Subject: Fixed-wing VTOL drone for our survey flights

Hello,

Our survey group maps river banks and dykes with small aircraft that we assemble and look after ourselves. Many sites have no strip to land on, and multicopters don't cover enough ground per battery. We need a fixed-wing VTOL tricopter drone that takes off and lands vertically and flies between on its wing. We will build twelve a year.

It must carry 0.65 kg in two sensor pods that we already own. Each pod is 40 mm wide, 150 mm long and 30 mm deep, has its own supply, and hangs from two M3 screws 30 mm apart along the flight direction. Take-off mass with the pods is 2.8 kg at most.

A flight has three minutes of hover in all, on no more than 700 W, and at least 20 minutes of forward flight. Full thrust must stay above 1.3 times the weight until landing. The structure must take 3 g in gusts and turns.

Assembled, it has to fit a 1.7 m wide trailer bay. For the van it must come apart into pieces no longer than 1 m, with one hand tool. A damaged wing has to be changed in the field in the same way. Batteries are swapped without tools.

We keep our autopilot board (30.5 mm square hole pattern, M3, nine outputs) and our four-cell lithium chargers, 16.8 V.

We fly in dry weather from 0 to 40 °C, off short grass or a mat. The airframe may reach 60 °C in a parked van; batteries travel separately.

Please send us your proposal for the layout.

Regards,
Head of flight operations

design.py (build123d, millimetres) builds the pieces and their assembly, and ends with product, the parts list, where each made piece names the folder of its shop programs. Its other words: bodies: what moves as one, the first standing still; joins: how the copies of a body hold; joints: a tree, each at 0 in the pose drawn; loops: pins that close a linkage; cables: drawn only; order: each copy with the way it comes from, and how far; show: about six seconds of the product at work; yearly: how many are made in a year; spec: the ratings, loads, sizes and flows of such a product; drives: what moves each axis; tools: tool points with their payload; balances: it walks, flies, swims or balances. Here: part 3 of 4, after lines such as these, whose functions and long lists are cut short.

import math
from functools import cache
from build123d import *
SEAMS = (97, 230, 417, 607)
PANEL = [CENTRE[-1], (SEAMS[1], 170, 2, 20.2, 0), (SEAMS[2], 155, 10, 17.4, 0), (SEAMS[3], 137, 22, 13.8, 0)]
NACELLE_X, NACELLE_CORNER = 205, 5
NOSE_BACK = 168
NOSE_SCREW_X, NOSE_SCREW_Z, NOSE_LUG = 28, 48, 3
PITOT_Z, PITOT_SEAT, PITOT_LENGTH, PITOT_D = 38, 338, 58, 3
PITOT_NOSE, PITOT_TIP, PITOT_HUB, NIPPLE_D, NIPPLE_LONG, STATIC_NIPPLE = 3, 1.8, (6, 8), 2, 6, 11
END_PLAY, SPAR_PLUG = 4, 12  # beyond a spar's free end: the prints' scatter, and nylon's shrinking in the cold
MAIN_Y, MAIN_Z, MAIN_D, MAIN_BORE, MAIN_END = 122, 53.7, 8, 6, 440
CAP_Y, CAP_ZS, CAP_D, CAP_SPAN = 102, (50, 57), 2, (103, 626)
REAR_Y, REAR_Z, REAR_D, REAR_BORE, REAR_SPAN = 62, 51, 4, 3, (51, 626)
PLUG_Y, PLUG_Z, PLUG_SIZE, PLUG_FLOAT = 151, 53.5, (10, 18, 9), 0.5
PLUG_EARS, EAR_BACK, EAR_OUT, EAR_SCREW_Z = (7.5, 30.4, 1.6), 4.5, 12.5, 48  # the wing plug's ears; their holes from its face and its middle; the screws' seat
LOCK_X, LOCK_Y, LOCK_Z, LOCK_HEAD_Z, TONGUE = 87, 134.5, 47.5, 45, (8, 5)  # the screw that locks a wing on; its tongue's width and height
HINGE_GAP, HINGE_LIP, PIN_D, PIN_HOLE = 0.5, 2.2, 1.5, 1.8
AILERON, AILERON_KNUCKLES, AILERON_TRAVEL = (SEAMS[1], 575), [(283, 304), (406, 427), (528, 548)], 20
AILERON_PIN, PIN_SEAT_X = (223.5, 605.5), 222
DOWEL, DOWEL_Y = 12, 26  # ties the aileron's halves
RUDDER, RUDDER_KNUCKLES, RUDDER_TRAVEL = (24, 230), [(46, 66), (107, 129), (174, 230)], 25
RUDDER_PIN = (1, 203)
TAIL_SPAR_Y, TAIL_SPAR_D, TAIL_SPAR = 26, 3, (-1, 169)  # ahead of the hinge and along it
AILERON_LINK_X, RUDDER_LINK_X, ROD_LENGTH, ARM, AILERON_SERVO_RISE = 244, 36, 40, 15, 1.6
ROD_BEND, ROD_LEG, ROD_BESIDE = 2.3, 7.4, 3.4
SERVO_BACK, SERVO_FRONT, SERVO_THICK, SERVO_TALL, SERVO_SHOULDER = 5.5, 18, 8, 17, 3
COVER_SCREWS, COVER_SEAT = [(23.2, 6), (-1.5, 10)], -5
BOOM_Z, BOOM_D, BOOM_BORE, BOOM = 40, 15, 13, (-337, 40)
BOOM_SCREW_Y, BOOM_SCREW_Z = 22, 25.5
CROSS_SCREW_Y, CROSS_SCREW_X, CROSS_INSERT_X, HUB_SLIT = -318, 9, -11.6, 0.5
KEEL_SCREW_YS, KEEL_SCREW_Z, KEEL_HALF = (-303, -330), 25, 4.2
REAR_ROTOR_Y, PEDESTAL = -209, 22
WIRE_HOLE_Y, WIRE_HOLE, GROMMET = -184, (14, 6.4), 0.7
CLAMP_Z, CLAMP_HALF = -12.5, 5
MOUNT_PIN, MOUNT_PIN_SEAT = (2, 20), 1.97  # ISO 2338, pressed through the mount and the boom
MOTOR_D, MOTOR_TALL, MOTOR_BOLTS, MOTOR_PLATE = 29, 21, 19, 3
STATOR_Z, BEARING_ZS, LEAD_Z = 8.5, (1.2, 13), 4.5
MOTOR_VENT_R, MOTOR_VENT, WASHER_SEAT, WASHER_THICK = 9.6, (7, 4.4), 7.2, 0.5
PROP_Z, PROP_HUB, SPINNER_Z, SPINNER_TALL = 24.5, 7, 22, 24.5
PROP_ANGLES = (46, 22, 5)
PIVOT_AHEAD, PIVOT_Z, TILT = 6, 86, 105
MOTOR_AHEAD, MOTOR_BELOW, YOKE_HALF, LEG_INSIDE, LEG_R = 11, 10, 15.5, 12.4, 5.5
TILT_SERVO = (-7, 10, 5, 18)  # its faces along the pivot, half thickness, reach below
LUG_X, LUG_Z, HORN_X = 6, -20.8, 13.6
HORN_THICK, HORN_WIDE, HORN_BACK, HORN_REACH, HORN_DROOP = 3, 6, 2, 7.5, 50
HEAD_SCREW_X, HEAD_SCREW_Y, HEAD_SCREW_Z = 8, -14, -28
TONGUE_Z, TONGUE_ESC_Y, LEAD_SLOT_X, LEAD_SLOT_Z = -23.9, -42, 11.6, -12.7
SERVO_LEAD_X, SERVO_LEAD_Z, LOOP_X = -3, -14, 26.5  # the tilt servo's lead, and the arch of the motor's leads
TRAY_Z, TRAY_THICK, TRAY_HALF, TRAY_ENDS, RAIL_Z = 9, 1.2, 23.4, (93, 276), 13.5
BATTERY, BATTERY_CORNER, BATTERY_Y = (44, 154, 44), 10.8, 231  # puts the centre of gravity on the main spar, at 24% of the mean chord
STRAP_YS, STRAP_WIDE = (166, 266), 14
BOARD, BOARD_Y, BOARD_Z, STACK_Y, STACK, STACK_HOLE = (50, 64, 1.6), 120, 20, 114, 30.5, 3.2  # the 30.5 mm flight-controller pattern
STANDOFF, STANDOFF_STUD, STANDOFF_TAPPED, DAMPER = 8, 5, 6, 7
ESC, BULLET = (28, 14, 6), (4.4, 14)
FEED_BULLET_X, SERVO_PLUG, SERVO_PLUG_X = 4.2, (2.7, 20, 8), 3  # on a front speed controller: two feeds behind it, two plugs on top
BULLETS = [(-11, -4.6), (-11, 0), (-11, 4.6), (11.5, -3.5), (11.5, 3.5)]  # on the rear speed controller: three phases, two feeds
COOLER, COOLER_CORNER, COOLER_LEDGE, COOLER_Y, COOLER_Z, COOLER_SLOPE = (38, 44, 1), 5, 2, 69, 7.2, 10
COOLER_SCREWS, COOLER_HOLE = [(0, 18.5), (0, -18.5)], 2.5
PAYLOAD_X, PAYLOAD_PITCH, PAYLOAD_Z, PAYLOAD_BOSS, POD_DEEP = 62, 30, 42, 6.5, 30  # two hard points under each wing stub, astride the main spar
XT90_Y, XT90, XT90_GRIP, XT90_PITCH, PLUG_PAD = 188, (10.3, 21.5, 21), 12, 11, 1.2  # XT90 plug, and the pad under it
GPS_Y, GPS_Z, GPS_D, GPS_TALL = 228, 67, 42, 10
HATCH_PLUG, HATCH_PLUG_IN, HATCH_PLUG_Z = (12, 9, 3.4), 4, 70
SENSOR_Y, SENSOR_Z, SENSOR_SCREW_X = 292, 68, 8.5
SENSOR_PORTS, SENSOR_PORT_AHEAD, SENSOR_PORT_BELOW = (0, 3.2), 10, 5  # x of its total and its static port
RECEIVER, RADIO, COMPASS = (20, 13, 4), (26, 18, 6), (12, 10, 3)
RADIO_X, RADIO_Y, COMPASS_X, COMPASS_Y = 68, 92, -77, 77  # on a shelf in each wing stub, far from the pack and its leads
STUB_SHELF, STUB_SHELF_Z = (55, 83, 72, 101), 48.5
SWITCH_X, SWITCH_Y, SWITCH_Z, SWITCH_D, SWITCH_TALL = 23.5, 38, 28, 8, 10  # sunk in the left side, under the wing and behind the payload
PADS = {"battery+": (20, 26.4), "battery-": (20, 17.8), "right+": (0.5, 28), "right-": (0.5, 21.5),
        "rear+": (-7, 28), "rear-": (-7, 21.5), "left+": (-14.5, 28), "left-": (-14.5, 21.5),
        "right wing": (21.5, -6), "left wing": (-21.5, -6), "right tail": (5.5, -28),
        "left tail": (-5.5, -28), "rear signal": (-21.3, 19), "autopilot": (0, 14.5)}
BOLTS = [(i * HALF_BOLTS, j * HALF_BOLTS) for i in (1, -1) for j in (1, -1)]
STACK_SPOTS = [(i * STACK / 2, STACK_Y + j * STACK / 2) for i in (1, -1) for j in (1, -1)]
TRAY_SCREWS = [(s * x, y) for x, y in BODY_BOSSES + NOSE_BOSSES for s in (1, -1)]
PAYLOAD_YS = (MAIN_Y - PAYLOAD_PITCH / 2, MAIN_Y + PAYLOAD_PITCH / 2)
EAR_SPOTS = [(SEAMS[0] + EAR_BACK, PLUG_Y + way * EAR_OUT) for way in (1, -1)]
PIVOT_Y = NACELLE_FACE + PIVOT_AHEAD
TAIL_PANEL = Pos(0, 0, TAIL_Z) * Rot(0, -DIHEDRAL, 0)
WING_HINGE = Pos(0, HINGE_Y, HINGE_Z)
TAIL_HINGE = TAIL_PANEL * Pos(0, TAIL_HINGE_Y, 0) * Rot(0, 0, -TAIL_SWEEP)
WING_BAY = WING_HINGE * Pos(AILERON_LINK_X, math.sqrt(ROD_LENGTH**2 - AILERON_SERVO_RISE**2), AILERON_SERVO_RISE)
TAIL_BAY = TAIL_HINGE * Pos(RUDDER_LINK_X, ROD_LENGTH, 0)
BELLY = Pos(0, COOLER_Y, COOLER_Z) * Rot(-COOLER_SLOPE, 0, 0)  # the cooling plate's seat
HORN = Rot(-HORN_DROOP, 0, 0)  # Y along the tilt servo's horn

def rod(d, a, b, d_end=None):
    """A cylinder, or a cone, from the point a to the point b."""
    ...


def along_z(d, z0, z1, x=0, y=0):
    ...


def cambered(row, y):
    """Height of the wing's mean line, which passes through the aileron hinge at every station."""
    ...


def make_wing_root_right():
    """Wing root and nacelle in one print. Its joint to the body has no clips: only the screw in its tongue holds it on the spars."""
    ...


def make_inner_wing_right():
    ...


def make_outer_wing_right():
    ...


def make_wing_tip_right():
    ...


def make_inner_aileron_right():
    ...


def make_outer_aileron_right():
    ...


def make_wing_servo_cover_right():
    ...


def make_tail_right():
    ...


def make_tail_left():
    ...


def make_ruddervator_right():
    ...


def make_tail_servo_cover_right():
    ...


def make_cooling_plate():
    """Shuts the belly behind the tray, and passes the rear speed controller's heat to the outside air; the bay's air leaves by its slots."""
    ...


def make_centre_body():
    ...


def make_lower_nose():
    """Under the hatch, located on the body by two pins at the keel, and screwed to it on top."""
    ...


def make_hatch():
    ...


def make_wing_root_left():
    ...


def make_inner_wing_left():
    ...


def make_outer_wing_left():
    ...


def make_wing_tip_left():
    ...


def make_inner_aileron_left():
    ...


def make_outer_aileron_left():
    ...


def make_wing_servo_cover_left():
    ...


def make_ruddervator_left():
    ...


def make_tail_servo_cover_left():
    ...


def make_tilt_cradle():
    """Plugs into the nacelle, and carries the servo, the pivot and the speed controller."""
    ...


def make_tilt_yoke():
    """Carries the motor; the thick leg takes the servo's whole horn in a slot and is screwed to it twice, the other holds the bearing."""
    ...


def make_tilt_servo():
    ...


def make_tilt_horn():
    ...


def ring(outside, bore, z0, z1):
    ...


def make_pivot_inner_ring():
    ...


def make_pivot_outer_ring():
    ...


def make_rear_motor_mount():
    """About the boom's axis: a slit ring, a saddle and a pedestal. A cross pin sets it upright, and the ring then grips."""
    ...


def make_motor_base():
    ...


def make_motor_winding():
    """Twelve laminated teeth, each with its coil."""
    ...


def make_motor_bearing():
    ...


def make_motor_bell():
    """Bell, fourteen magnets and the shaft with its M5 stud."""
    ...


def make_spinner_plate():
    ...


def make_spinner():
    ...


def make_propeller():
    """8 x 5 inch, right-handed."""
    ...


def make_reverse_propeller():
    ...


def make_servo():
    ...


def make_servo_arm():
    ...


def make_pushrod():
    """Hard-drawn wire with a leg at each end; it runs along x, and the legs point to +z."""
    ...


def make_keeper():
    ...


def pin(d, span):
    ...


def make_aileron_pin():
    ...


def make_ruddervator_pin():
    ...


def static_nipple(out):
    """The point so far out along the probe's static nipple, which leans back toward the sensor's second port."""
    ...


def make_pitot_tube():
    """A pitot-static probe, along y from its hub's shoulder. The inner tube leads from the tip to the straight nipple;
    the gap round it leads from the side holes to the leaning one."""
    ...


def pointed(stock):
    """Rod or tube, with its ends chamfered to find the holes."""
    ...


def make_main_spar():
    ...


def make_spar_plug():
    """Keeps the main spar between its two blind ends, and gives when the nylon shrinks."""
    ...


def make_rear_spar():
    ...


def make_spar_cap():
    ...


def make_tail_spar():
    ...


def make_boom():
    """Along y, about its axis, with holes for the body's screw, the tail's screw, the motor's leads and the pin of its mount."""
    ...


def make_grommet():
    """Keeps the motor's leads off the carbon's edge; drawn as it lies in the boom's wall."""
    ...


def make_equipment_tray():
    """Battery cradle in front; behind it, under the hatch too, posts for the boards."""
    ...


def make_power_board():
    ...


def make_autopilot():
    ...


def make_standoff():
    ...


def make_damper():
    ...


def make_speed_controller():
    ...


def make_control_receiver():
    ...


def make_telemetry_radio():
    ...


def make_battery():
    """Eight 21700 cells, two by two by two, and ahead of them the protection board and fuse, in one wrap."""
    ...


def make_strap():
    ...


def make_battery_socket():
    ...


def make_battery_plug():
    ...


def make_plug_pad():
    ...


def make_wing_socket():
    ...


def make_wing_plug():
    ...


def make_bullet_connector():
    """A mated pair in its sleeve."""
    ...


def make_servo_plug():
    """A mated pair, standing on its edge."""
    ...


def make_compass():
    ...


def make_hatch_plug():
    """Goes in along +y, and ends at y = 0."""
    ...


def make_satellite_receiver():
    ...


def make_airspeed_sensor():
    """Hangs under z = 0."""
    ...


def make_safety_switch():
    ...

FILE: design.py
# ================================================================ standard fasteners
def screw(d, length, head, high, top=None, key=0, point=False):
    """Bears on z = 0, shank toward -z. head and top: the head's diameter at its foot and on top; key: its hexagon socket, or a cross recess."""
    tip = (0.2, 0.8 * d) if point else (0.38 * d, 0.12 * d)
    foot = (head / 2, high * (0.15 if key and top else 0.45))
    with BuildPart() as p:
        with BuildSketch(Plane.XZ):
            with BuildLine():
                Polyline(foot, (head / 2, 0), (d / 2, 0), (d / 2, tip[1] - length), (tip[0], -length), (0, -length), (0, high), ((top or head) / 2, high))
                if top:
                    RadiusArc((top / 2, high), foot, head / 2)
                else:
                    Line((head / 2, high), foot)
            make_face()
        revolve(axis=Axis.Z)
        with BuildSketch(Plane.XY.offset(high)):
            if key:
                RegularPolygon(key / 2, 6, major_radius=False)
            else:
                with PolarLocations(0, 2, angular_range=180):
                    Rectangle(d, d / 4)
        extrude(amount=-0.55 * high, mode=Mode.SUBTRACT)
    return p.part


def cap_screw(d, length):
    return screw(d, length, {2: 3.8, 3: 5.5}[d], d, key={2: 1.5, 3: 2.5}[d])


def button_screw(length):
    return screw(3, length, 5.7, 1.65, 2.4, 2)


def tapping_screw(d, length):
    return screw(d, length, *{2.2: (4.2, 1.83, 2.8), 2.9: (5.5, 2.41, 3.6)}[d], point=True)


def make_motor_washer():
    return ring(7, 3.2, 0, WASHER_THICK)


def make_propeller_nut():
    with BuildPart() as p:
        with BuildSketch():
            RegularPolygon(4, 6, major_radius=False)
        extrude(amount=4.7)
        add(rod(7.5, (0, 0, 4.7), (0, 0, 6.2), 6.4))
        add(along_z(5, 0, 7), mode=Mode.SUBTRACT)
    return p.part


def make_propeller_washer():
    return ring(10, 5.3, 0, 1)


def make_insert():
    return ring(4, 3, -4, 0)


def make_aileron_dowel():
    return pointed(pin(2, (0, DOWEL)))


def make_mount_pin():
    return pointed(pin(MOUNT_PIN[0], (0, MOUNT_PIN[1])))


# ================================================================ places; copy 1 is on the right, 2 on the left, 3 at the rear
X, Y, Z = Vector(1, 0, 0), Vector(0, 1, 0), Vector(0, 0, 1)
SIDES = {"right": 1, "left": -1}


def aimed(at, z, x=None):
    return Plane(origin=at, x_dir=x, z_dir=z).location


def across(place):
    """The same place on the left, for a piece that is symmetric about its own XZ plane."""
    plane = Plane(place)
    origin, z, x = ((-v.X, v.Y, v.Z) for v in (plane.origin, plane.z_dir, plane.x_dir))
    return aimed(origin, z, x)


def pairs(*places):
    return [p for place in places for p in (place, across(place))]


def spot(frame, x=0, y=0, z=0):
    return (frame * Pos(x, y, z)).position


def listed(vector, side=1):
    return [round(v, 4) for v in (side * vector.X, vector.Y, vector.Z)]


DATUM = Location()
HEADS = [Pos(side * NACELLE_X, PIVOT_Y, PIVOT_Z) for side in SIDES.values()]
REAR_MOUNT = Pos(0, REAR_ROTOR_Y, BOOM_Z)
MOTORS = [*(head * aimed((0, MOTOR_AHEAD, -MOTOR_BELOW), Y, X * side) for head, side in zip(HEADS, SIDES.values())), REAR_MOUNT * Pos(0, 0, PEDESTAL)]
MOTOR_SCREWS = [motor * Pos(x, y, -MOTOR_PLATE) for motor in MOTORS for x, y in BOLTS]
ROTORS = [motor * Rot(0, 0, angle) for motor, angle in zip(MOTORS, PROP_ANGLES)]
SURFACES = {"aileron": (WING_HINGE * Pos(AILERON_LINK_X, 0, 0), WING_BAY, AILERON_TRAVEL),
            "ruddervator": (TAIL_HINGE * Pos(RUDDER_LINK_X, 0, 0), TAIL_BAY, RUDDER_TRAVEL)}
BAYS = [WING_BAY, TAIL_BAY]
RODS = pairs(*(aimed(spot(hinge, -ROD_BESIDE, 0, -ARM), Plane(bay).x_dir, bay.position - hinge.position) for hinge, bay, _ in SURFACES.values()))
PIVOTS = [head * aimed((-LEG_INSIDE, 0, 0), -X) for head in HEADS]
BOARD_TOP = BOARD_Z + BOARD[2]
AUTOPILOT = Pos(0, STACK_Y, BOARD_TOP + STANDOFF + (DAMPER - 1.6) / 2)
ESCS = [*(head * Pos(0, TONGUE_ESC_Y, TONGUE_Z) * Rot(0, 0, 90) for head in HEADS), BELLY]
ESC_BACK, ESC_Z = PIVOT_Y + TONGUE_ESC_Y - ESC[0] / 2, PIVOT_Z + TONGUE_Z + ESC[2] / 2
BULLET_PLACES = [*(BELLY * Pos(x, y, ESC[2]) for x, y in BULLETS),
                 *pairs(*(aimed((NACELLE_X + way * FEED_BULLET_X, ESC_BACK, ESC_Z), -Y, Z) for way in (-1, 1)))]
SERVO_PLUGS = [Pos(side * (NACELLE_X + way * SERVO_PLUG_X), ESC_BACK + SERVO_PLUG[1] / 2, ESC_Z + ESC[2] / 2) for way in (-1, 1) for side in SIDES.values()]
PITOT = Pos(0, PITOT_SEAT, PITOT_Z)
BATTERY_SOCKET = aimed(((XT90[2] + XT90_GRIP) / 2, XT90_Y, RAIL_Z + BATTERY[2] + PLUG_PAD + XT90[0] / 2), -X, Z)
WING_LOCKS = pairs(aimed((LOCK_X, LOCK_Y, LOCK_Z), -Z, X))
WING_PLUGS = pairs(aimed((SEAMS[0], PLUG_Y, PLUG_Z), X, Z))
INSERTS = [*PIVOTS, REAR_MOUNT * aimed((-CLAMP_HALF, 0, CLAMP_Z), -X), *(aimed((-KEEL_HALF, y, KEEL_SCREW_Z), -X) for y in KEEL_SCREW_YS),
           aimed((0, BOOM_SCREW_Y, BOOM_SCREW_Z), -Z), *(Pos(x, y, BOARD_Z) for x, y in STACK_SPOTS), aimed((CROSS_INSERT_X, CROSS_SCREW_Y, BOOM_Z), -X),
           *WING_LOCKS, *pairs(*(aimed((PAYLOAD_X, y, PAYLOAD_Z), -Z, X) for y in PAYLOAD_YS))]

if __name__ == "__main__":
    cradle, yoke, tilt_servo, tilt_horn = make_tilt_cradle(), make_tilt_yoke(), make_tilt_servo(), make_tilt_horn()
    inner_ring, outer_ring = make_pivot_inner_ring(), make_pivot_outer_ring()
    base, winding, bearing, bell, esc = make_motor_base(), make_motor_winding(), make_motor_bearing(), make_motor_bell(), make_speed_controller()
    plate, spinner, washer, nut = make_spinner_plate(), make_spinner(), make_propeller_washer(), make_propeller_nut()
    servo, arm, pushrod, keeper, aileron_pin, ruddervator_pin = make_servo(), make_servo_arm(), make_pushrod(), make_keeper(), make_aileron_pin(), make_ruddervator_pin()
    rear_spar, spar_cap, tail_spar, dowel = make_rear_spar(), make_spar_cap(), make_tail_spar(), make_aileron_dowel()
    standoff, damper, strap, wing_socket, wing_plug, insert = make_standoff(), make_damper(), make_strap(), make_wing_socket(), make_wing_plug(), make_insert()
    bullet, motor_washer, m3x8, m2x5, m3x12 = make_bullet_connector(), make_motor_washer(), button_screw(8), cap_screw(2, 5), cap_screw(3, 12)
    servo_plug = make_servo_plug()
    short_screw, head_screw, nose_screw = tapping_screw(2.2, 6.5), tapping_screw(2.2, 9.5), tapping_screw(2.9, 9.5)
    assembly = Compound(children=[
        DATUM * make_centre_body(),  # Centre body-1
        DATUM * make_lower_nose(),  # Lower nose-1
        DATUM * make_hatch(),  # Hatch-1
        DATUM * make_equipment_tray(),  # Equipment tray-1

        BELLY * Pos(0, 0, -COOLER[2]) * make_cooling_plate(),  # Cooling plate-1
        DATUM * make_wing_root_right(),  # Wing root right-1
        DATUM * make_wing_root_left(),  # Wing root left-1
        DATUM * make_inner_wing_right(),  # Inner wing right-1
        DATUM * make_inner_wing_left(),  # Inner wing left-1
        DATUM * make_outer_wing_right(),  # Outer wing right-1
        DATUM * make_outer_wing_left(),  # Outer wing left-1
        DATUM * make_wing_tip_right(),  # Wing tip right-1
        DATUM * make_wing_tip_left(),  # Wing tip left-1
        DATUM * make_inner_aileron_right(),  # Inner aileron right-1
        DATUM * make_inner_aileron_left(),  # Inner aileron left-1
        DATUM * make_outer_aileron_right(),  # Outer aileron right-1
        DATUM * make_outer_aileron_left(),  # Outer aileron left-1
        DATUM * make_wing_servo_cover_right(),  # Wing servo cover right-1
        DATUM * make_wing_servo_cover_left(),  # Wing servo cover left-1
        DATUM * make_tail_right(),  # Tail right-1
        DATUM * make_tail_left(),  # Tail left-1
        DATUM * make_ruddervator_right(),  # Ruddervator right-1
        DATUM * make_ruddervator_left(),  # Ruddervator left-1
        DATUM * make_tail_servo_cover_right(),  # Tail servo cover right-1
        DATUM * make_tail_servo_cover_left(),  # Tail servo cover left-1
        Pos(0, 0, BOOM_Z) * make_boom(),  # Boom-1
        aimed((-MAIN_END, MAIN_Y, MAIN_Z), X) * make_main_spar(),  # Main spar-1
        *[place * make_spar_plug() for place in pairs(aimed((MAIN_END + END_PLAY, MAIN_Y, MAIN_Z), -X))],  # Spar plug
        *[place * rear_spar for place in pairs(aimed((REAR_SPAN[0], REAR_Y, REAR_Z), X))],  # Rear spar
        *[place * spar_cap for place in pairs(*(aimed((CAP_SPAN[0], CAP_Y, z), X) for z in CAP_ZS))],  # Spar cap
        *[place * tail_spar for place in pairs(TAIL_HINGE * aimed((TAIL_SPAR[0], TAIL_SPAR_Y, 0), X))],  # Tail spar
        Pos(0, 0, BOOM_Z) * make_grommet(),  # Grommet-1
        *[head * cradle for head in HEADS],  # Tilt cradle
        *[head * yoke for head in HEADS],  # Tilt yoke
        *[head * tilt_servo for head in HEADS],  # Tilt servo
        *[head * tilt_horn for head in HEADS],  # Tilt horn
        *[pivot * inner_ring for pivot in PIVOTS],  # Pivot inner ring
        *[pivot * outer_ring for pivot in PIVOTS],  # Pivot outer ring
        REAR_MOUNT * make_rear_motor_mount(),  # Rear motor mount-1
        REAR_MOUNT * aimed((-MOUNT_PIN[1] / 2, 0, 0), X) * make_mount_pin(),  # Mount pin-1
        *[motor * base for motor in MOTORS],  # Motor base
        *[motor * winding for motor in MOTORS],  # Motor winding
        *[motor * Pos(0, 0, z) * bearing for z in BEARING_ZS for motor in MOTORS],  # Motor bearing
        *[rotor * bell for rotor in ROTORS],  # Motor bell
        *[rotor * plate for rotor in ROTORS],  # Spinner plate
        *[rotor * make_propeller() for rotor in ROTORS[::2]],  # Propeller
        ROTORS[1] * make_reverse_propeller(),  # Reverse propeller-1
        *[rotor * Pos(0, 0, PROP_Z + PROP_HUB) * washer for rotor in ROTORS],  # Propeller washer
        *[rotor * Pos(0, 0, PROP_Z + PROP_HUB + 1) * nut for rotor in ROTORS],  # Propeller nut
        *[rotor * spinner for rotor in ROTORS],  # Spinner
        *[place * servo for place in pairs(*(bay * aimed((0, 0, 0), X, Y) for bay in BAYS))],  # Servo
        *[place * arm for place in pairs(*(bay * aimed((0, 0, 0), X, -Z) for bay in BAYS))],  # Servo arm
        *[place * pushrod for place in RODS],  # Pushrod
        *[place * Pos(x, 0, ROD_BESIDE + 1.2) * keeper for x in (0, ROD_LENGTH) for place in RODS],  # Keeper
        *[place * aileron_pin for place in pairs(WING_HINGE * aimed((AILERON_PIN[0], 0, 0), X))],  # Aileron pin
        *[place * ruddervator_pin for place in pairs(TAIL_HINGE * aimed((RUDDER_PIN[0], 0, 0), X))],  # Ruddervator pin
        *[place * dowel for place in pairs(aimed((SEAMS[2] - DOWEL / 2, DOWEL_Y, cambered(PANEL[2], DOWEL_Y)), X))],  # Aileron dowel
        PITOT * make_pitot_tube(),  # Pitot tube-1
        Pos(0, BOARD_Y, BOARD_Z) * make_power_board(),  # Power board-1
        AUTOPILOT * make_autopilot(),  # Autopilot-1
        *[Pos(x, y, BOARD_TOP) * standoff for x, y in STACK_SPOTS],  # Standoff
        *[Pos(x, y, BOARD_TOP + STANDOFF) * damper for x, y in STACK_SPOTS],  # Damper
        *[place * esc for place in ESCS],  # Speed controller
        *[place * bullet for place in BULLET_PLACES],  # Bullet connector
        *[place * servo_plug for place in SERVO_PLUGS],  # Servo plug
        Pos(0, BATTERY_Y, RAIL_Z) * make_battery(),  # Battery-1
        *[Pos(0, y, TRAY_Z) * strap for y in STRAP_YS],  # Battery strap
        Pos(0, XT90_Y, RAIL_Z + BATTERY[2]) * make_plug_pad(),  # Plug pad-1
        BATTERY_SOCKET * make_battery_socket(),  # Battery socket-1
        BATTERY_SOCKET * Pos(0, 0, XT90[2]) * make_battery_plug(),  # Battery plug-1
        *[place * wing_socket for place in WING_PLUGS],  # Wing socket
        *[place * Rot(180, 0, 0) * wing_plug for place in WING_PLUGS],  # Wing plug
        Pos(0, GPS_Y, GPS_Z) * make_satellite_receiver(),  # Satellite receiver-1
        Pos(0, GPS_Y - GPS_D / 2 + HATCH_PLUG_IN, HATCH_PLUG_Z) * make_hatch_plug(),  # Hatch plug-1
        Pos(COMPASS_X, COMPASS_Y, STUB_SHELF_Z) * make_compass(),  # Compass-1
        Pos(0, SENSOR_Y, SENSOR_Z) * make_airspeed_sensor(),  # Airspeed sensor-1
        Pos(-RADIO_X, RADIO_Y, STUB_SHELF_Z) * make_control_receiver(),  # Control receiver-1
        Pos(RADIO_X, RADIO_Y, STUB_SHELF_Z) * make_telemetry_radio(),  # Telemetry radio-1
        aimed((-SWITCH_X, SWITCH_Y, SWITCH_Z), X) * make_safety_switch(),  # Safety switch-1
        *[place * insert for place in INSERTS],  # Insert
        *[place * motor_washer for place in MOTOR_SCREWS],  # Motor washer
        *[place * Rot(180, 0, 0) * m3x8 for place in MOTOR_SCREWS],  # Motor screw
        *[pivot * Pos(0, 0, 4) * m3x8 for pivot in PIVOTS],  # Pivot screw
        *[head * HORN * aimed((YOKE_HALF, y, 0), X) * m2x5 for y in (0, HORN_REACH) for head in HEADS],  # Horn screw
        *[head * aimed((x, HEAD_SCREW_Y, HEAD_SCREW_Z), -Z) * head_screw for head in HEADS for x in (HEAD_SCREW_X, -HEAD_SCREW_X)],  # Head screw
        *[head * aimed((LUG_X + 1.5, 0, LUG_Z), X) * short_screw for head in HEADS],  # Servo screw
        *[place * short_screw for x, y in COVER_SCREWS for place in pairs(*(bay * aimed((x, y, COVER_SEAT), -Z) for bay in BAYS))],  # Cover screw
        *[aimed((x, SENSOR_Y, SENSOR_Z - 1.6), -Z) * short_screw for x in (SENSOR_SCREW_X, -SENSOR_SCREW_X)],  # Sensor screw
        *[BELLY * aimed((x, y, -COOLER[2]), -Z) * short_screw for x, y in COOLER_SCREWS],  # Plate screw
        *[lock * Pos(0, 0, LOCK_Z - LOCK_HEAD_Z) * m3x8 for lock in WING_LOCKS],  # Wing screw
        *[place * head_screw for place in pairs(*(aimed((x, y, EAR_SCREW_Z), -Z, X) for x, y in EAR_SPOTS))],  # Plug screw
        *[Pos(x, y, TRAY_Z + TRAY_THICK) * short_screw for x, y in TRAY_SCREWS],  # Tray screw
        *[aimed((x, NOSE_BACK + NOSE_LUG, NOSE_SCREW_Z), Y) * nose_screw for x in (NOSE_SCREW_X, -NOSE_SCREW_X)],  # Nose screw
        *[Pos(x, y, BOARD_TOP + STANDOFF + DAMPER) * m3x12 for x, y in STACK_SPOTS],  # Stack screw
        *[aimed((KEEL_HALF, y, KEEL_SCREW_Z), X) * m3x8 for y in KEEL_SCREW_YS],  # Keel screw
        aimed((CROSS_SCREW_X, CROSS_SCREW_Y, BOOM_Z), X) * button_screw(20),  # Cross screw-1
        REAR_MOUNT * aimed((CLAMP_HALF, 0, CLAMP_Z), X) * button_screw(10),  # Clamp screw-1
        aimed((0, BOOM_SCREW_Y, BOOM_SCREW_Z), -Z) * cap_screw(3, 10),  # Boom screw-1
    ])


# ================================================================ pieces
GREY, DARK, BLACK, CARBON = "#a9adb1 matt plastic", "#4a4d52 matt plastic", "black plastic", "#24262a plastic"
MOTOR = "brushless outrunner motor 2408, 1300 rpm/V, 16.8 V, 40 A, M5 shaft"
TILT_UNIT, FLAP_UNIT = "metal-gear micro servo 10 mm, 6 V, 0.5 N m", "metal-gear wing servo 8 mm, 6 V, 0.25 N m"
HANDED = ["Wing root", "Inner wing", "Outer wing", "Wing tip", "Inner aileron", "Outer aileron", "Wing servo cover", "Tail", "Ruddervator", "Tail servo cover"]


def made(name, material, finish):
    return {name: {"folder": name.lower().replace(" ", "_"), "material": material, "finish": finish}}


def bought(what, finish, material, grams, **more):
    return {"bought": what, "finish": finish, "material": material, "grams": grams, **more}


def carbon(what, d, bore, span):
    length = span[1] - span[0]
    return bought(f"carbon fibre {what} {d}{f' x {bore}' if bore else ''}, {length} long", CARBON,
                  "carbon fibre", round(math.pi / 4 * (d**2 - bore**2) * length * 0.00155, 1))


def thread(male, d, pitch, a, b):
    return {"male": male, "d": d, "pitch": pitch, "from": listed(Vector(a)), "to": listed(Vector(b))}


pieces = {}
for name in ["Centre body", "Lower nose", "Hatch", "Equipment tray", *(f"{piece} {side}" for piece in HANDED for side in SIDES)]:
    pieces |= made(name, "PA12", GREY)
for name in ["Tilt cradle", "Tilt yoke", "Rear motor mount"]:
    pieces |= made(name, "PA12", DARK)
pieces |= made("Pushrod", "stainless steel 304", "stainless steel")
pieces |= made("Power board", "FR4", "green") | made("Cooling plate", "aluminium 5052-H32", "aluminium")
pieces |= {
    "Boom": carbon("tube", BOOM_D, BOOM_BORE, BOOM), "Main spar": carbon("tube", MAIN_D, MAIN_BORE, (-MAIN_END, MAIN_END)),
    "Rear spar": carbon("tube", REAR_D, REAR_BORE, REAR_SPAN),
    "Spar cap": carbon("rod", CAP_D, 0, CAP_SPAN), "Tail spar": carbon("rod", TAIL_SPAR_D, 0, TAIL_SPAR),
    "Aileron pin": carbon("rod", PIN_D, 0, AILERON_PIN), "Ruddervator pin": carbon("rod", PIN_D, 0, RUDDER_PIN),
    "Pitot tube": bought("pitot-static probe 3 mm with two hose nipples", "stainless steel", "stainless steel", 3.3),
    "Motor base": bought(MOTOR, "#c9c48a paint", "aluminium", 6, threads=[thread(False, 3, 0.5, (x, y, 0), (x, y, 4.5)) for x, y in BOLTS]),
    "Motor winding": bought(MOTOR, "copper", "copper", 19), "Motor bearing": bought(MOTOR, "steel", "steel", 1),
    "Motor bell": bought(MOTOR, "#1d1f22 paint", "steel", 18, threads=[thread(True, 5, 0.8, (0, 0, 40), (0, 0, 28))]),
    "Propeller": bought("propeller 8 x 5, right-handed", BLACK, "PA6-GF30", 7),
    "Reverse propeller": bought("propeller 8 x 5, left-handed", BLACK, "PA6-GF30", 7),
    "Spinner plate": bought("spinner back plate 29 mm", "aluminium", "aluminium", 2.5), "Spinner": bought("snap-on spinner cone 29 mm", BLACK, "PA6", 2),
    "Tilt servo": bought(TILT_UNIT, BLACK, "aluminium", 10.5),
    "Tilt horn": bought(TILT_UNIT, "aluminium", "aluminium", 1,
                        threads=[thread(False, 2, 0.4, spot(HORN, HORN_X, y), spot(HORN, x, y)) for x, y in ((8, 0), (HORN_X - HORN_THICK, HORN_REACH))]),
    "Servo": bought(FLAP_UNIT, BLACK, "aluminium", 8), "Servo arm": bought(FLAP_UNIT, BLACK, "PA6", 0.6),
    "Pivot inner ring": bought("flanged ball bearing F693ZZ, 3 x 8 x 4", "steel", "steel", 0.3),
    "Pivot outer ring": bought("flanged ball bearing F693ZZ, 3 x 8 x 4", "steel", "steel", 0.6),
    "Keeper": bought("toothed push-on retainer for 1.5 mm wire", "steel", "spring steel", 0.05),
    "Autopilot": bought("H743 flight controller board with gyro and barometer, 30.5 mm pattern, 5 to 26 V, 2 W, 9 outputs", "#1c2c54 plastic", "FR4", 10),
    "Standoff": bought("hexagon standoff M3 x 8, male and female", "aluminium", "aluminium", 0.4,
                       threads=[thread(True, 3, 0.5, (0, 0, -STANDOFF_STUD), (0, 0, 0)),
                                thread(False, 3, 0.5, (0, 0, STANDOFF), (0, 0, STANDOFF - STANDOFF_TAPPED))]),
    "Grommet": bought("oval grommet 14 x 6.4 for a 1 mm wall", "black rubber", "silicone", 0.1),
    "Spar plug": bought("foam cord 6 mm, 12 long", "black rubber", "foam", 0.05),
    "Damper": bought("silicone damping grommet M3", "#3a6fc4 rubber", "silicone", 0.15),
    "Speed controller": bought("brushless speed controller 45 A, 25 V", BLACK, "FR4", 9),
    # Eight cells of 69 g, 38 g of board and fuse, and 30 g of strips, insulators and wrap
    "Battery": bought("lithium-ion battery pack 4S2P 21700, tabless cells, 14.4 V 8.4 Ah, 20 mOhm, 90 A, 130 A for 10 s, with balancing protection board, fuse and thermistor",
                      "#2456a6 plastic", "lithium-ion cells", 620),
    "Battery strap": bought("hook-and-loop strap 14 mm", "black fabric", "webbing", 2.5, flexible=True),
    "Battery socket": bought("XT90 connector, male, 90 A, 150 A for seconds", "yellow plastic", "PA6", 7),
    "Battery plug": bought("XT90 connector, female, 90 A, 150 A for seconds", "yellow plastic", "PA6", 7),
    "Plug pad": bought("self-adhesive hook-and-loop pad", "black fabric", "webbing", 0.3),
    "Bullet connector": bought("bullet connector pair 3.5 mm, 60 A, in an insulating sleeve", BLACK, "brass", 0.9),
    "Servo plug": bought("keyed servo connector pair, 3 poles, 3 A", BLACK, "PA6", 0.6),
    "Hatch plug": bought("JST GH latching plug, 8 poles", "white plastic", "PA6", 0.2),
    "Wing socket": bought("wing connector socket, 2 x 60 A and 5 signals", BLACK, "PA6", 3),
    "Wing plug": bought("wing connector plug with ears for floating mounting, 2 x 60 A and 5 signals", BLACK, "PA6", 3.1),
    "Satellite receiver": bought("GNSS receiver with an I2C through port, 5 V 0.5 W", BLACK, "ABS", 22),
    "Compass": bought("three-axis compass module IST8310, I2C, 5 V", "#1c2c54 plastic", "FR4", 0.8),
    "Airspeed sensor": bought("differential pressure sensor module MS4525, 5 V", "#1c2c54 plastic", "FR4", 4),
    "Control receiver": bought("radio control receiver 2.4 GHz with ceramic antenna, 5 V", BLACK, "FR4", 2),
    "Telemetry radio": bought("telemetry radio module 868 MHz with chip antenna, 5 V 0.5 W", BLACK, "FR4", 6),
    "Safety switch": bought("arming push button with lamp, 5 V", "red plastic", "ABS", 2),
}
pieces |= {name: {"bought": standard} for name, standard in {
    "Insert": "INSERT M3x4", "Motor screw": "ISO7380 M3x8", "Motor washer": "ISO7089 M3", "Pivot screw": "ISO7380 M3x8",
    "Keel screw": "ISO7380 M3x8", "Clamp screw": "ISO7380 M3x10", "Horn screw": "ISO4762 M2x5",
    "Stack screw": "ISO4762 M3x12", "Boom screw": "ISO4762 M3x10", "Head screw": "TAPPING 2.2x9.5",
    "Servo screw": "TAPPING 2.2x6.5", "Cover screw": "TAPPING 2.2x6.5",
    "Sensor screw": "TAPPING 2.2x6.5", "Tray screw": "TAPPING 2.2x6.5", "Nose screw": "TAPPING 2.9x9.5",
    "Propeller washer": "ISO7089 M5", "Propeller nut": "ISO7040 M5", "Aileron dowel": "ISO2338 2x12",
    "Cross screw": "ISO7380 M3x20", "Wing screw": "ISO7380 M3x8", "Plate screw": "TAPPING 2.2x6.5", "Mount pin": "ISO2338 2x20",
    "Plug screw": "TAPPING 2.2x9.5"}.items()}


# ================================================================ bodies, joints, drives and joins
def copies(name, *numbers):
    return [f"{name}-{n}" for n in numbers]


def stator(n):
    return [f"Motor base-{n}", f"Motor winding-{n}", *copies("Motor bearing", n, n + 3)]


def on_motor(name, n):
    return copies(name, *range(4 * n - 3, 4 * n + 1))


def feed_bullets(n):
    return copies("Bullet connector", len(BULLETS) + n, len(BULLETS) + n + 2)


def hinge(name, on, moves, at, axis, travel=None):
    return {"name": name, "type": "hinge", "on": on, "moves": moves, "at": at, "axis": axis} | ({"range": travel} if travel else {})


PROPELLERS = ["Propeller-1", "Reverse propeller-1", "Propeller-2"]
bodies, joints, loops, drives = {"frame": ["Centre body-1"]}, [], [], []
BULLET_COPIES = copies("Bullet connector", *range(1, len(BULLETS) + 1))
INSERT_SEATS = [*copies("Tilt cradle", 1, 2), "Rear motor mount-1", *["Tail left-1"] * 2, "Centre body-1", *["Equipment tray-1"] * 4,
                "Tail left-1", "Wing root right-1", "Wing root left-1", *["Centre body-1"] * 4]
# Slow epoxy bonds the boom into the body and each hinge pin in its root seat. A wing's four segments are clipped together, and its caps and
# rear spar go in dry. With the wing on its back, epoxy is then injected at each glue port until it stands in the witness hole beside it.
# That gives 500 mm2 of bond at each end of a segment: 1.6 MPa under the 0.8 kN that 30 K put between nylon and carbon.
# The main spar stays dry, and the joint to the body has no clips: with its screw out, a wing slides off and takes its plug along.
# All machine screws go in with medium threadlocker, which no join names
joins = [["Hatch-1", "Centre body-1", "snap"], ["Hatch-1", "Lower nose-1", "snap"], ["Tail right-1", "Tail left-1", "snap"],
         ["Boom-1", "Centre body-1", "glue"], ["Rear motor mount-1", "Boom-1", "clamp"], ["Mount pin-1", "Rear motor mount-1", "press"],
         ["Pitot tube-1", "Hatch-1", "glue"], ["Satellite receiver-1", "Hatch-1", "glue"], ["Hatch plug-1", "Satellite receiver-1", "press"],
         ["Plug pad-1", "Battery-1", "glue"], ["Battery plug-1", "Plug pad-1", "glue"], ["Battery plug-1", "Battery socket-1", "press"],
         ["Speed controller-3", "Cooling plate-1", "glue"], *([copy, "Speed controller-3", "solder"] for copy in BULLET_COPIES),
         *([copy, "Centre body-1", "glue"] for copy in ("Safety switch-1", "Control receiver-1", "Telemetry radio-1", "Compass-1")),
         *([copy, on, "tie"] for copy in copies("Battery strap", 1, 2) for on in ("Battery-1", "Equipment tray-1")),
         *([f"Insert-{n}", on, "press"] for n, on in enumerate(INSERT_SEATS, 1))]

for n, (name, side) in enumerate(SIDES.items(), 1):
    bodies[f"{name} head"] = [f"Tilt yoke-{n}", f"Tilt horn-{n}", *copies("Horn screw", n, n + 2), f"Pivot outer ring-{n}",
                              *stator(n), *on_motor("Motor washer", n), *on_motor("Motor screw", n)]
    bodies[f"{name} aileron"] = [f"Inner aileron {name}-1", f"Outer aileron {name}-1", f"Aileron dowel-{n}"]
    bodies[f"{name} ruddervator"] = [f"Ruddervator {name}-1"]
    joints.append(hinge(f"{name} tilt", "frame", f"{name} head", listed(HEADS[n - 1].position), listed(X), [0, TILT]))
    drives.append({"joint": f"{name} tilt", "by": [f"Tilt servo-{n}", f"Tilt horn-{n}"], "rated": 0.25, "peak": 0.5, "speed": 400})
    segments = [f"{piece} {name}-1" for piece in HANDED[:4]]
    joins += [[outer, inner, "snap"] for inner, outer in zip(segments, segments[1:])]
    joins += [[carbon_rod, segment, "glue"] for carbon_rod in (*copies("Spar cap", n, n + 2), f"Rear spar-{n}") for segment in segments]
    joins += [[f"Aileron dowel-{n}", half, "glue"] for half in bodies[f"{name} aileron"][:2]]
    joins += [[f"Pivot outer ring-{n}", f"Tilt yoke-{n}", "press"],
              *([copy, f"Speed controller-{n}", "solder"] for copy in feed_bullets(n)),
              *([copy, f"Speed controller-{n}", "glue"] for copy in copies("Servo plug", n, n + 2)),
              [f"Speed controller-{n}", f"Tilt cradle-{n}", "glue"], [f"Tail {name}-1", "Boom-1", "clamp"],
              [f"Tail spar-{n}", f"Tail {name}-1", "glue"], [f"Ruddervator pin-{n}", f"Tail {name}-1", "glue"],
              [f"Aileron pin-{n}", f"Wing root {name}-1", "glue"], [f"Spar plug-{n}", "Main spar-1", "press"],
              [f"Wing socket-{n}", "Centre body-1", "glue"], [f"Wing plug-{n}", f"Wing socket-{n}", "press"],
              [f"Servo-{n}", f"Inner wing {name}-1", "glue"], [f"Servo-{n + 2}", f"Tail {name}-1", "glue"]]
    # Servo arm, pushrod and horn are a parallelogram, so the surface turns as far as its servo.
    # Four holes with 0.05 of play each leave it 0.8 degree free; it is trimmed at the servo's centre.
    for m, (surface, (pivot, bay, travel)) in zip((n, n + 2), SURFACES.items()):
        flap, axis = f"{name} {surface}", listed(Plane(bay).x_dir * side, side)
        bodies[f"{flap} arm"], bodies[f"{flap} rod"] = [f"Servo arm-{m}"], [f"Pushrod-{m}", *copies("Keeper", m, m + 4)]
        joints += [hinge(flap, "frame", flap, listed(pivot.position, side), axis, [-travel, travel]),
                   hinge(f"{flap} servo", "frame", f"{flap} arm", listed(bay.position, side), axis, [-travel, travel]),
                   hinge(f"{flap} rod", f"{flap} arm", f"{flap} rod", listed(spot(bay, z=-ARM), side), axis, [-travel, travel])]
        loops.append({"between": [f"{flap} rod", flap], "at": listed(spot(pivot, z=-ARM), side), "axis": axis})
        drives.append({"joint": f"{flap} servo", "by": [f"Servo-{m}", f"Servo arm-{m}"], "rated": 0.12, "peak": 0.25, "speed": 500})
        joins += [[keeper, f"Pushrod-{m}", "press"] for keeper in copies("Keeper", m, m + 4)]

for n, (name, on) in enumerate({"right": "right head", "left": "left head", "rear": "frame"}.items(), 1):
    bodies[f"{name} rotor"] = [PROPELLERS[n - 1],
                               *(f"{piece}-{n}" for piece in ("Motor bell", "Spinner plate", "Propeller washer", "Propeller nut", "Spinner"))]
    joints.append(hinge(f"{name} rotor", on, f"{name} rotor", listed(MOTORS[n - 1].position), listed(Plane(MOTORS[n - 1]).z_dir)))
    drives.append({"joint": f"{name} rotor", "by": [f"Motor winding-{n}", f"Motor bell-{n}"], "rated": 0.15, "peak": 0.28, "speed": 87000})
    joins.append([f"Spinner-{n}", f"Spinner plate-{n}", "snap"])


# ================================================================ order of assembly
def put(what, way=None, travel=0, side=1):
    return {"put": [what] if isinstance(what, str) else what} | ({"from": listed(way, side), "travel": travel} if travel else {})


def group(name, steps, way, travel, side=1):
    """Built aside, then put in as one."""
    return [{"group": name, "steps": steps}, put(f"@{name}", way, travel, side)]


def motor_steps(n):
    shaft = Plane(MOTORS[n - 1]).z_dir
    return [put([*stator(n), f"Motor bell-{n}"], shaft, 15), put(on_motor("Motor washer", n), -shaft, 45), put(on_motor("Motor screw", n), -shaft, 50)]


def servo_steps(m, bay, cover, side):
    down = -Plane(bay).z_dir
    return [put([f"Servo-{m}", f"Servo arm-{m}"], down, 25, side), put(cover, down, 20, side), put(copies("Cover screw", m, m + 4), down, 15, side)]


def linkage_steps(m, bay, side):
    out = Plane(bay).x_dir
    return [put(f"Pushrod-{m}", -out, 7, side), put(copies("Keeper", m, m + 4), out, 5, side)]


def head_steps(n):
    yoke = [put(f"Tilt yoke-{n}"), put([f"Pivot outer ring-{n}", f"Pivot inner ring-{n}"], -X, 10), *motor_steps(n)]
    controller = [put(f"Speed controller-{n}"), put(feed_bullets(n), -Y, 10), put(copies("Servo plug", n, n + 2), Z, 10)]
    return [put(f"Tilt cradle-{n}"), put(f"Insert-{n}", -X, 10), put([f"Tilt servo-{n}", f"Tilt horn-{n}"], X, 25),
            put(f"Servo screw-{n}", X, 15), *group(f"controller {n}", controller, Z, 35),
            *group(f"yoke {n}", yoke, Plane(HORN).y_dir, 35), put(f"Pivot screw-{n}", -X, 15), put(copies("Horn screw", n, n + 2), X, 15)]


def wing_steps(n, name, side):
    """The wing's harness is soldered to its plug at the bench. Its leads go in at the plug's pocket, connectors first, straight along the leading edge,
    and are hooked forward out of the nacelle's mouth; the tilting head is plugged to them there before it goes in."""
    inner = [put(f"Inner wing {name}-1"), *servo_steps(n, WING_BAY, f"Wing servo cover {name}-1", side)]
    aileron = [put(f"Inner aileron {name}-1"), put(f"Aileron dowel-{n}", X, 15, side), put(f"Outer aileron {name}-1", X, 15, side)]
    return [put(f"Wing root {name}-1"), put(f"Insert-{n + 11}", -Z, 10), put(f"Wing plug-{n}", -X, 30, side), put(copies("Plug screw", n, n + 2), -Z, 20),
            *group(f"{name} drive", head_steps(n), Y, 60), put(copies("Head screw", 2 * n - 1, 2 * n), -Z, 20),
            *group(f"{name} inner wing", inner, X, 20, side), put(f"Outer wing {name}-1", X, 20, side),
            put([*copies("Spar cap", n, n + 2), f"Rear spar-{n}"], X, 575, side),
            *group(f"{name} flap", aileron, -Y, 20), put(f"Aileron pin-{n}", X, 390, side),
            put(f"Wing tip {name}-1", X, 25, side), *linkage_steps(n, WING_BAY, side)]


def tail_steps(n, name, side):
    frame = Plane(TAIL_HINGE)
    return [put(f"Tail {name}-1"), *([put(copies("Insert", 4, 5, 11), -X, 20)] if side < 0 else []), put(f"Tail spar-{n}", -frame.x_dir, 180, side),
            *servo_steps(n + 2, TAIL_BAY, f"Tail servo cover {name}-1", side), put(f"Ruddervator {name}-1", -frame.y_dir, 20, side),
            put(f"Ruddervator pin-{n}", -frame.x_dir, 210, side), *linkage_steps(n + 2, TAIL_BAY, side)]


def from_hatch(what, inboard, ahead=0):
    """Down through the hatch's opening, and out into a wing stub."""
    return {"put": [what], "path": [[inboard, 0, 0], *([[0, ahead, 0]] if ahead else []), [0, 0, 35]]}


def wing_on(n, name, side):
    """The spars line the wing up, and its plug mates in the last 5 mm."""
    return [*group(f"{name} wing", wing_steps(n, name, side), X, 400, side), put(f"Wing screw-{n}", -Z, 15)]


tray = [put("Equipment tray-1"), put(copies("Insert", 7, 8, 9, 10), Z, 10)]
# The board comes with its eight heavy leads soldered on at the bench, each ending in a connector.
stack = [{"put": ["Power board-1"], "path": [[0, 0, 10], [0, 7.5, 0], [0, 0, 55]]}, from_hatch("Wing socket-1", -57), from_hatch("Wing socket-2", 57),
         put(copies("Standoff", 1, 2, 3, 4), Z, 65),
         *group("autopilot", [put("Autopilot-1"), put(copies("Damper", 1, 2, 3, 4), Z, 10)], Z, 50), put(copies("Stack screw", 1, 2, 3, 4), Z, 55)]
cooler = [put("Cooling plate-1"), *(put(copy, Plane(BELLY).z_dir, 10) for copy in ("Speed controller-3", *BULLET_COPIES))]
rear_drive = [put("Rear motor mount-1"), put("Insert-3", -X, 10), *motor_steps(3)]
boom = [put("Boom-1"), *group("rear drive", rear_drive, -Y, 145), put("Grommet-1", -X, 10),
        *(step for n, (name, side) in enumerate(SIDES.items(), 1) for step in group(f"{name} tail", tail_steps(n, name, side), X, 20, side)),
        put(copies("Keel screw", 1, 2), X, 12), put("Cross screw-1", X, 40), put("Mount pin-1", X, 25), put("Clamp screw-1", X, 15)]
hatch = [put("Hatch-1"), {"put": ["Pitot tube-1"], "path": [[0, -70, 0], [0, 0, -45]]},
         put(["Satellite receiver-1", "Airspeed sensor-1"], -Z, 50), put(copies("Sensor screw", 1, 2), -Z, 45),
         {"put": ["Hatch plug-1"], "path": [[0, -5, 0], [0, 0, -45]]}]
order = [put("Centre body-1"), put(copies("Insert", 6, 14, 15, 16, 17), -Z, 50), put("Safety switch-1", -X, 20),
         from_hatch("Compass-1", 60, 30), from_hatch("Control receiver-1", 50, 15), from_hatch("Telemetry radio-1", -50, 15),
         *group("tray", tray, Y, 130), put("Lower nose-1", Y, 140),
         put(copies("Nose screw", 1, 2), Y, 15), put(copies("Tray screw", *range(1, len(TRAY_SCREWS) + 1)), Z, 70),
         *group("boom", boom, -Y, 70), put("Boom screw-1", -Z, 20), *stack,
         *group("cooler", cooler, -Plane(BELLY).z_dir, 30), put(copies("Plate screw", 1, 2), -Plane(BELLY).z_dir, 15),
         *group("spar", [put("Main spar-1"), put("Spar plug-1", X, 10), put("Spar plug-2", -X, 10)], X, 555),
         *(step for n, (name, side) in enumerate(SIDES.items(), 1) for step in wing_on(n, name, side)),
         put("Battery-1", Z, 60), {"put": copies("Battery strap", 1, 2), "in_place": "wound"}, put("Plug pad-1", Z, 35), put("Battery plug-1", Z, 35),
         {"put": ["Battery socket-1"], "path": [[12, 0, 0], [0, 0, 30]]}, *group("hatch", hatch, Z, 45),
         *(put(copy, Plane(MOTORS[n - 1]).z_dir, 30) for n in (1, 2, 3)
           for copy in (f"Spinner plate-{n}", PROPELLERS[n - 1], f"Propeller washer-{n}", f"Propeller nut-{n}", f"Spinner-{n}"))]


def bends(d, corners):
    """Points and headings of straight runs between the corners, with bends of 3.3 diameters."""
    corners = [Vector(c) for c in corners]
    ways = [(b - a).normalized() for a, b in zip(corners, corners[1:])]
    points = [(corners[0], ways[0])]
    for corner, before, after in zip(corners[1:], ways, ways[1:]):
        radius, half = 3.3 * d, math.radians(before.get_angle(after)) / 2
        reach = radius * math.tan(half)
        if (corner - before * reach - points[-1][0]).dot(before) > 0.3 * d:
            points.append((corner - before * reach, before))
        if half > 0.4:
            points.append((corner + (after - before).normalized() * radius * (1 / math.cos(half) - 1), (before + after).normalized()))
        points.append((corner + after * reach, after))
    if (corners[-1] - points[-1][0]).dot(ways[-1]) < 0.3 * d:
        points.pop()
    return [*points, (corners[-1], ways[-1])]


def cable(d, colour, corners, **moving):
    """moving: the name of another body, and the corners that the cable goes on through on it."""
    runs = {"frame": corners, **moving}
    return {"d": d, "finish": f"{colour} rubber", "through": [[body, listed(p), listed(way)] for body, run in runs.items() for p, way in bends(d, run)]}


def three_cores(corners, hand):
    """A servo's lead: return, 6 V and signal, side by side."""
    return [cable(CORE_WIRE, colour, [Vector(c) + Vector(hand * k, k, k) * 0.55 for c in corners]) for k, colour in ((-1, "brown"), (0, "red"), (1, "orange"))]


def under_pad(name):
    return PADS[name][0], BOARD_Y + PADS[name][1]


def from_pad(name, height):
    return [(*under_pad(name), BOARD_TOP), (*under_pad(name), height)]


def on_side(side, corners):
    return [(side * Vector(c).X, Vector(c).Y, Vector(c).Z) for c in corners]


def to_autopilot(x, y, height):
    return [(x, STACK_Y + y, height), (x, STACK_Y + y, AUTOPILOT.position.Z + 5.8)]


def to_bullet(n, above):
    return [spot(BELLY, *BULLETS[n], ESC[2] + BULLET[1] + up) for up in (above, 0)]


# 12 and 16 AWG; phases (at the front the motors' own 18 AWG in silicone, in the boom 16 AWG in thin-wall PTFE); 26 AWG; a round loom; a flat lead
BATTERY_WIRE, FEED_WIRE, PHASE_WIRE, CORE_WIRE, LOOM, RIBBON = 3.6, 2.6, 2, 0.8, 2, 1.2
PHASE_PITCH = PHASE_WIRE + 0.05
SOCKET_BACK, PLUG_BACK = SEAMS[0] - PLUG_SIZE[0] - 1, SEAMS[0] + PLUG_SIZE[0]
XT90_END, XT90_Z = BATTERY_SOCKET.position.X, BATTERY_SOCKET.position.Z
PLUS_Y, MINUS_Y = XT90_Y + XT90_PITCH / 2, XT90_Y - XT90_PITCH / 2
SERVO_PLUG_FRONT, SERVO_PLUG_Z = ESC_BACK + SERVO_PLUG[1], ESC_Z + (ESC[2] + SERVO_PLUG[2]) / 2
SLACK, SLACK_YS = 18.5, (159, 184)  # height and ends of a loop
HOSE, PROBE_END = 3, PITOT_SEAT - PITOT_HUB[1] - NIPPLE_LONG
PORT_Y, PORT_Z = SENSOR_Y + SENSOR_PORT_AHEAD, SENSOR_Z - SENSOR_PORT_BELOW
RADIO_Z, FOLD_Z = STUB_SHELF_Z + 2, 62

HATCH_LEAD = [(0, GPS_Y - GPS_D / 2 + HATCH_PLUG_IN - HATCH_PLUG[1], HATCH_PLUG_Z), (0, 175, HATCH_PLUG_Z + 2), (9, 150, FOLD_Z), (9, 104, FOLD_Z),
              (1, 104, FOLD_Z), (1, 152, FOLD_Z), (-7, 152, FOLD_Z), (-7, 112, FOLD_Z), *to_autopilot(-7, -16.2, 56)]
cables = [
    # pack to plug, and socket to board; the pair lies on top of the pack, where two hands part it, and the socket then swings aside
    *(cable(BATTERY_WIRE, colour, [(-XT90_END, y, XT90_Z), (-28.5, y, XT90_Z), (-28.5, y, z), (-28.5, 235, z), (-BATTERY[0] / 2, 245, z)])
      for colour, y, z in (("red", PLUS_Y, 38.8), ("black", MINUS_Y, 34.8))),
    cable(BATTERY_WIRE, "red", [*from_pad("battery+", 34), (27.5, 161, 33), (28.5, PLUS_Y, 30), (28.5, PLUS_Y, XT90_Z), (XT90_END, PLUS_Y, XT90_Z)]),
    cable(BATTERY_WIRE, "black", [*from_pad("battery-", 38.5), (29.5, 154, 38), (28.5, MINUS_Y, 35.5), (28.5, MINUS_Y, XT90_Z), (XT90_END, MINUS_Y, XT90_Z)]),
    # rear speed controller: its leads arch, so that the cooling plate can be lowered out of the belly to unplug them
    cable(FEED_WIRE, "red", [(*under_pad("rear+"), BOARD_Z), (*under_pad("rear+"), 7.5), (-3, 118, 7.5), (-3, 107, 12), (-3, 84, 12), (-3, 84, 39), *to_bullet(3, 12)]),
    cable(FEED_WIRE, "black", [(*under_pad("rear-"), BOARD_Z), (*under_pad("rear-"), 11), (3, 118, 12), (1, 85.5, 12), (-3, 89, 37), *to_bullet(4, 10.5)]),
    cable(RIBBON, "white", [*from_pad("rear signal", 33), (-30, 134, 33), (-29, 121, 14), (-24, 88, 13), (-22, 84, 34), (-6, 79, 34),
                            spot(BELLY, -5, 3, 16), spot(BELLY, -5, 3, ESC[2])]),
    # autopilot, radios and sensors
    cable(RIBBON, "white", [*from_pad("autopilot", 44), *to_autopilot(-8, 16.2, 44)]),
    *(cable(CORE_WIRE, colour, [Vector(c) + X * x for c in (*from_pad("autopilot", 43), *to_autopilot(0, 14.3, 43))])
      for x, colour in ((1.3, "red"), (2.5, "black"))),
    *(cable(RIBBON, "white", [(side * (RADIO_X - unit[0] / 2), RADIO_Y, RADIO_Z), (side * 36, RADIO_Y, RADIO_Z), *to_autopilot(side * 16.2, -5, RADIO_Z)])
      for side, unit in ((-1, RECEIVER), (1, RADIO))),
    cable(RIBBON, "white", [(COMPASS_X + COMPASS[0] / 2, COMPASS_Y, RADIO_Z), (-40, COMPASS_Y, RADIO_Z), *to_autopilot(-16.2, -8.5, 48)]),
    cable(RIBBON, "white", [(SWITCH_TALL - SWITCH_X, SWITCH_Y, SWITCH_Z), (-9, SWITCH_Y, SWITCH_Z), (-9, 48, SWITCH_Z), (-16.4, 58, 26), (-16.4, 76, 26),
                            (-16.4, 88, 47), *to_autopilot(-10.5, -16.2, 47)]),
    # The hatch's one lead (5 V, return, and a flat lead for the signals) lies in a fold: lifted 100, the hatch is unplugged at the receiver. The airspeed sensor's lead stays on the hatch.
    *(cable(d, colour, [Vector(c) + Vector(k, k, -k) * 0.75 for c in HATCH_LEAD]) for k, d, colour in ((-1, CORE_WIRE, "black"), (0, RIBBON, "white"), (1, CORE_WIRE, "red"))),
    cable(RIBBON, "white", [(0, SENSOR_Y - 8, SENSOR_Z - 0.8), (0, 275, SENSOR_Z - 0.8), (0, 260, HATCH_PLUG_Z), (0, GPS_Y + GPS_D / 2, HATCH_PLUG_Z)]),
    # The probe's two hoses, total and static pressure, stay on the hatch too. What the nose adds at the static holes is a fixed share, which calibration takes out.
    cable(HOSE, "clear", [(0, PROBE_END, PITOT_Z), (0, PROBE_END - 10, PITOT_Z), (0, PORT_Y + 10, PORT_Z), (SENSOR_PORTS[0], PORT_Y, PORT_Z)]),
    cable(HOSE, "clear", [spot(PITOT, *static_nipple(STATIC_NIPPLE)), (SENSOR_PORTS[1], spot(PITOT, *static_nipple(0)).Y + PITOT_Z - PORT_Z, PORT_Z),
                          (SENSOR_PORTS[1], PORT_Y, PORT_Z)]),
]


def rear_phase(k):
    """From its bullet connector, down the boom, out of its grommet and up to the motor; k is -1, 0 or 1."""
    level, y, lead_z = BOOM_Z + PHASE_PITCH * k, REAR_ROTOR_Y - PHASE_PITCH * k, BOOM_Z + PEDESTAL + LEAD_Z
    inside = [*to_bullet(1 + k, 23.5 + 3 * k)[::-1], (-7, 61 - k, 50 + PHASE_PITCH * k), (-3.3, 50 - k, level), (-3.3, WIRE_HOLE_Y + 7.5, level)]
    return cable(PHASE_WIRE, "black", [*inside, (1.5 * k - 17, REAR_ROTOR_Y + 11 - PHASE_PITCH * k, level), (k - 22.5, y, 54), (-21.5, y, lead_z), (-8, y, lead_z)])


def front_phase(name, side, k):
    """Out of the cradle's inboard slot, and in an arch round the pivot's axis to the motor. Tilting only opens the arch, so it is longest as drawn."""
    step, r, motor_y = PHASE_PITCH * k, 1.65 * PHASE_WIRE, MOTOR_AHEAD + LEAD_Z
    x, slot_z, motor_z, free = step - LOOP_X, LEAD_SLOT_Z + step, step - MOTOR_BELOW, k + 1
    fixed = [(-4.5 - step, TONGUE_ESC_Y + ESC[0] / 2, TONGUE_Z + ESC[2] / 2), (-8 - step, -18, slot_z), (0.3 * k - 12.3, -r, slot_z), (x, -r, slot_z), (x, -r, step - r - free)]
    moving = [(x, r + 2.2 * free, step + r), (x, motor_y, step + r), (x, motor_y, motor_z), (-8, motor_y, motor_z)]
    fixed, moving = (on_side(side, [spot(HEADS[0], *p) for p in run]) for run in (fixed, moving))
    return cable(PHASE_WIRE, "black", fixed, **{f"{name} head": moving})


def slack(x_in, x_out):
    """One upright turn in a nacelle. It pays out 75, so that the tilting head is drawn forward until its connectors lie outside the mouth."""
    (y0, y1), top, step = SLACK_YS, ESC_Z + SLACK, (x_out - x_in) / 3
    return [(x_in, y1, ESC_Z - 7), (x_in + step, y1, top), (x_in + 2 * step, y0, top), (x_out, y0, ESC_Z)]


def to_servo_plug(x_from, way):
    x = NACELLE_X + way * SERVO_PLUG_X
    return [(x_from, SLACK_YS[1] + 4, ESC_Z + 4), (x, ESC_BACK - 5, SERVO_PLUG_Z), (x, ESC_BACK, SERVO_PLUG_Z)]


def wing_feeds(name, side):
    """From the board to the wing's socket, and from its plug to the connectors of the nacelle's speed controller."""
    signal_x, signal_y = NACELLE_X + SERVO_PLUG_X, SERVO_PLUG_FRONT + 4
    leads = [cable(RIBBON, "white", on_side(side, [(signal_x, SERVO_PLUG_FRONT, SERVO_PLUG_Z), (signal_x, signal_y, SERVO_PLUG_Z), (signal_x, signal_y, ESC_Z + ESC[2] / 2)]))]
    for d, colour, pad, way in ((FEED_WIRE, "red", "+", 1), (FEED_WIRE, "black", "-", -1), (LOOM, "white", " wing", 0)):
        y, x_in, x_out = PLUG_Y + 6 * way, NACELLE_X - (9.6 * way or -1.5), NACELLE_X - FEED_BULLET_X * way
        start = from_pad(name + pad, PLUG_Z if way else 46)
        run = [(45, start[0][1], PLUG_Z)] if way else [(27, 129, 46), (32, 140, 49), (52, y, 50)]
        end = [(x_out, ESC_BACK - BULLET[1], ESC_Z)] if way else to_servo_plug(x_out, 1)
        wing = [(PLUG_BACK, y, PLUG_Z), (x_in, y, PLUG_Z), *slack(x_in, x_out), *end]
        leads += [cable(d, colour, start + on_side(side, [*run, (70, y, PLUG_Z), (SOCKET_BACK, y, PLUG_Z)])),
                  cable(FEED_WIRE if way else RIBBON, colour, on_side(side, wing))]
    return leads


def servo_leads(name, side):
    """To the tilt servo's plug and on from there; to the aileron's over the spars inside the nacelle, and out through the ribs' windows; to the ruddervator's through the boom."""
    notch, boom_z = SERVO_SHOULDER + 13, BOOM_Z + 3.8
    tilt = [(PLUG_BACK, PLUG_Y, PLUG_Z + 2.4), (NACELLE_X - 22, PLUG_Y, PLUG_Z + 3),
            (NACELLE_X - 14.6, PLUG_Y + 3, PLUG_Z + 4.5), *slack(NACELLE_X - 14.8, NACELLE_X - 12.6), *to_servo_plug(NACELLE_X - 12.6, -1)]
    plug = [(NACELLE_X - SERVO_PLUG_X, SERVO_PLUG_FRONT + y, SERVO_PLUG_Z) for y in (0, 8)]
    in_head = [spot(HEADS[side < 0], SERVO_LEAD_X, y, SERVO_LEAD_Z) for y in (-19, -TILT_SERVO[2])]
    aileron = [(PLUG_BACK, PLUG_Y - 1.5, PLUG_Z - 2), (NACELLE_X - 8, PLUG_Y - 1.5, PLUG_Z - 2), (NACELLE_X - 6, PLUG_Y - 2, 68), (NACELLE_X, CAP_Y - 6, 68),
               spot(WING_BAY, -28, SERVO_FRONT, 1.5), spot(WING_BAY, -6, SERVO_FRONT, 1.5), spot(WING_BAY, 1, SERVO_FRONT + 3.4, 1.5),
               spot(WING_BAY, notch, SERVO_FRONT + 3.4, 1.5), spot(WING_BAY, notch, SERVO_FRONT, 1.5)]
    tail = [(1.6, BOOM[1] + 7, boom_z), (1.6, BOOM[0], boom_z), spot(TAIL_PANEL, 1.8, BOOM[0] - 8), spot(TAIL_PANEL, 16, BOOM[0] - 8),
            spot(TAIL_BAY, -6, 24), spot(TAIL_BAY, notch, 24), spot(TAIL_BAY, notch, SERVO_FRONT)]
    return [*three_cores(on_side(side, tilt), -side), *three_cores(on_side(side, plug) + in_head, 1),
            *three_cores(on_side(side, aileron), side), *three_cores(from_pad(f"{name} tail", boom_z) + on_side(side, tail), -side)]


cables += [rear_phase(k) for k in (-1, 0, 1)]
for name, side in SIDES.items():
    cables += [*wing_feeds(name, side), *servo_leads(name, side), *(front_phase(name, side, k) for k in (-1, 0, 1))]


def spin(turns):
    return {"right rotor": 360 * turns, "left rotor": -360 * turns, "rear rotor": 360 * turns}


def steer(roll, right, left):
    return {"right aileron servo": -roll * AILERON_TRAVEL, "left aileron servo": roll * AILERON_TRAVEL,
            "right ruddervator servo": right * RUDDER_TRAVEL, "left ruddervator servo": left * RUDDER_TRAVEL}


product = {
    "name": "Tilt-rotor VTOL drone",
    "yearly": 12,
    "pieces": pieces, "bodies": bodies, "joins": joins, "joints": joints, "loops": loops, "drives": drives, "order": order,
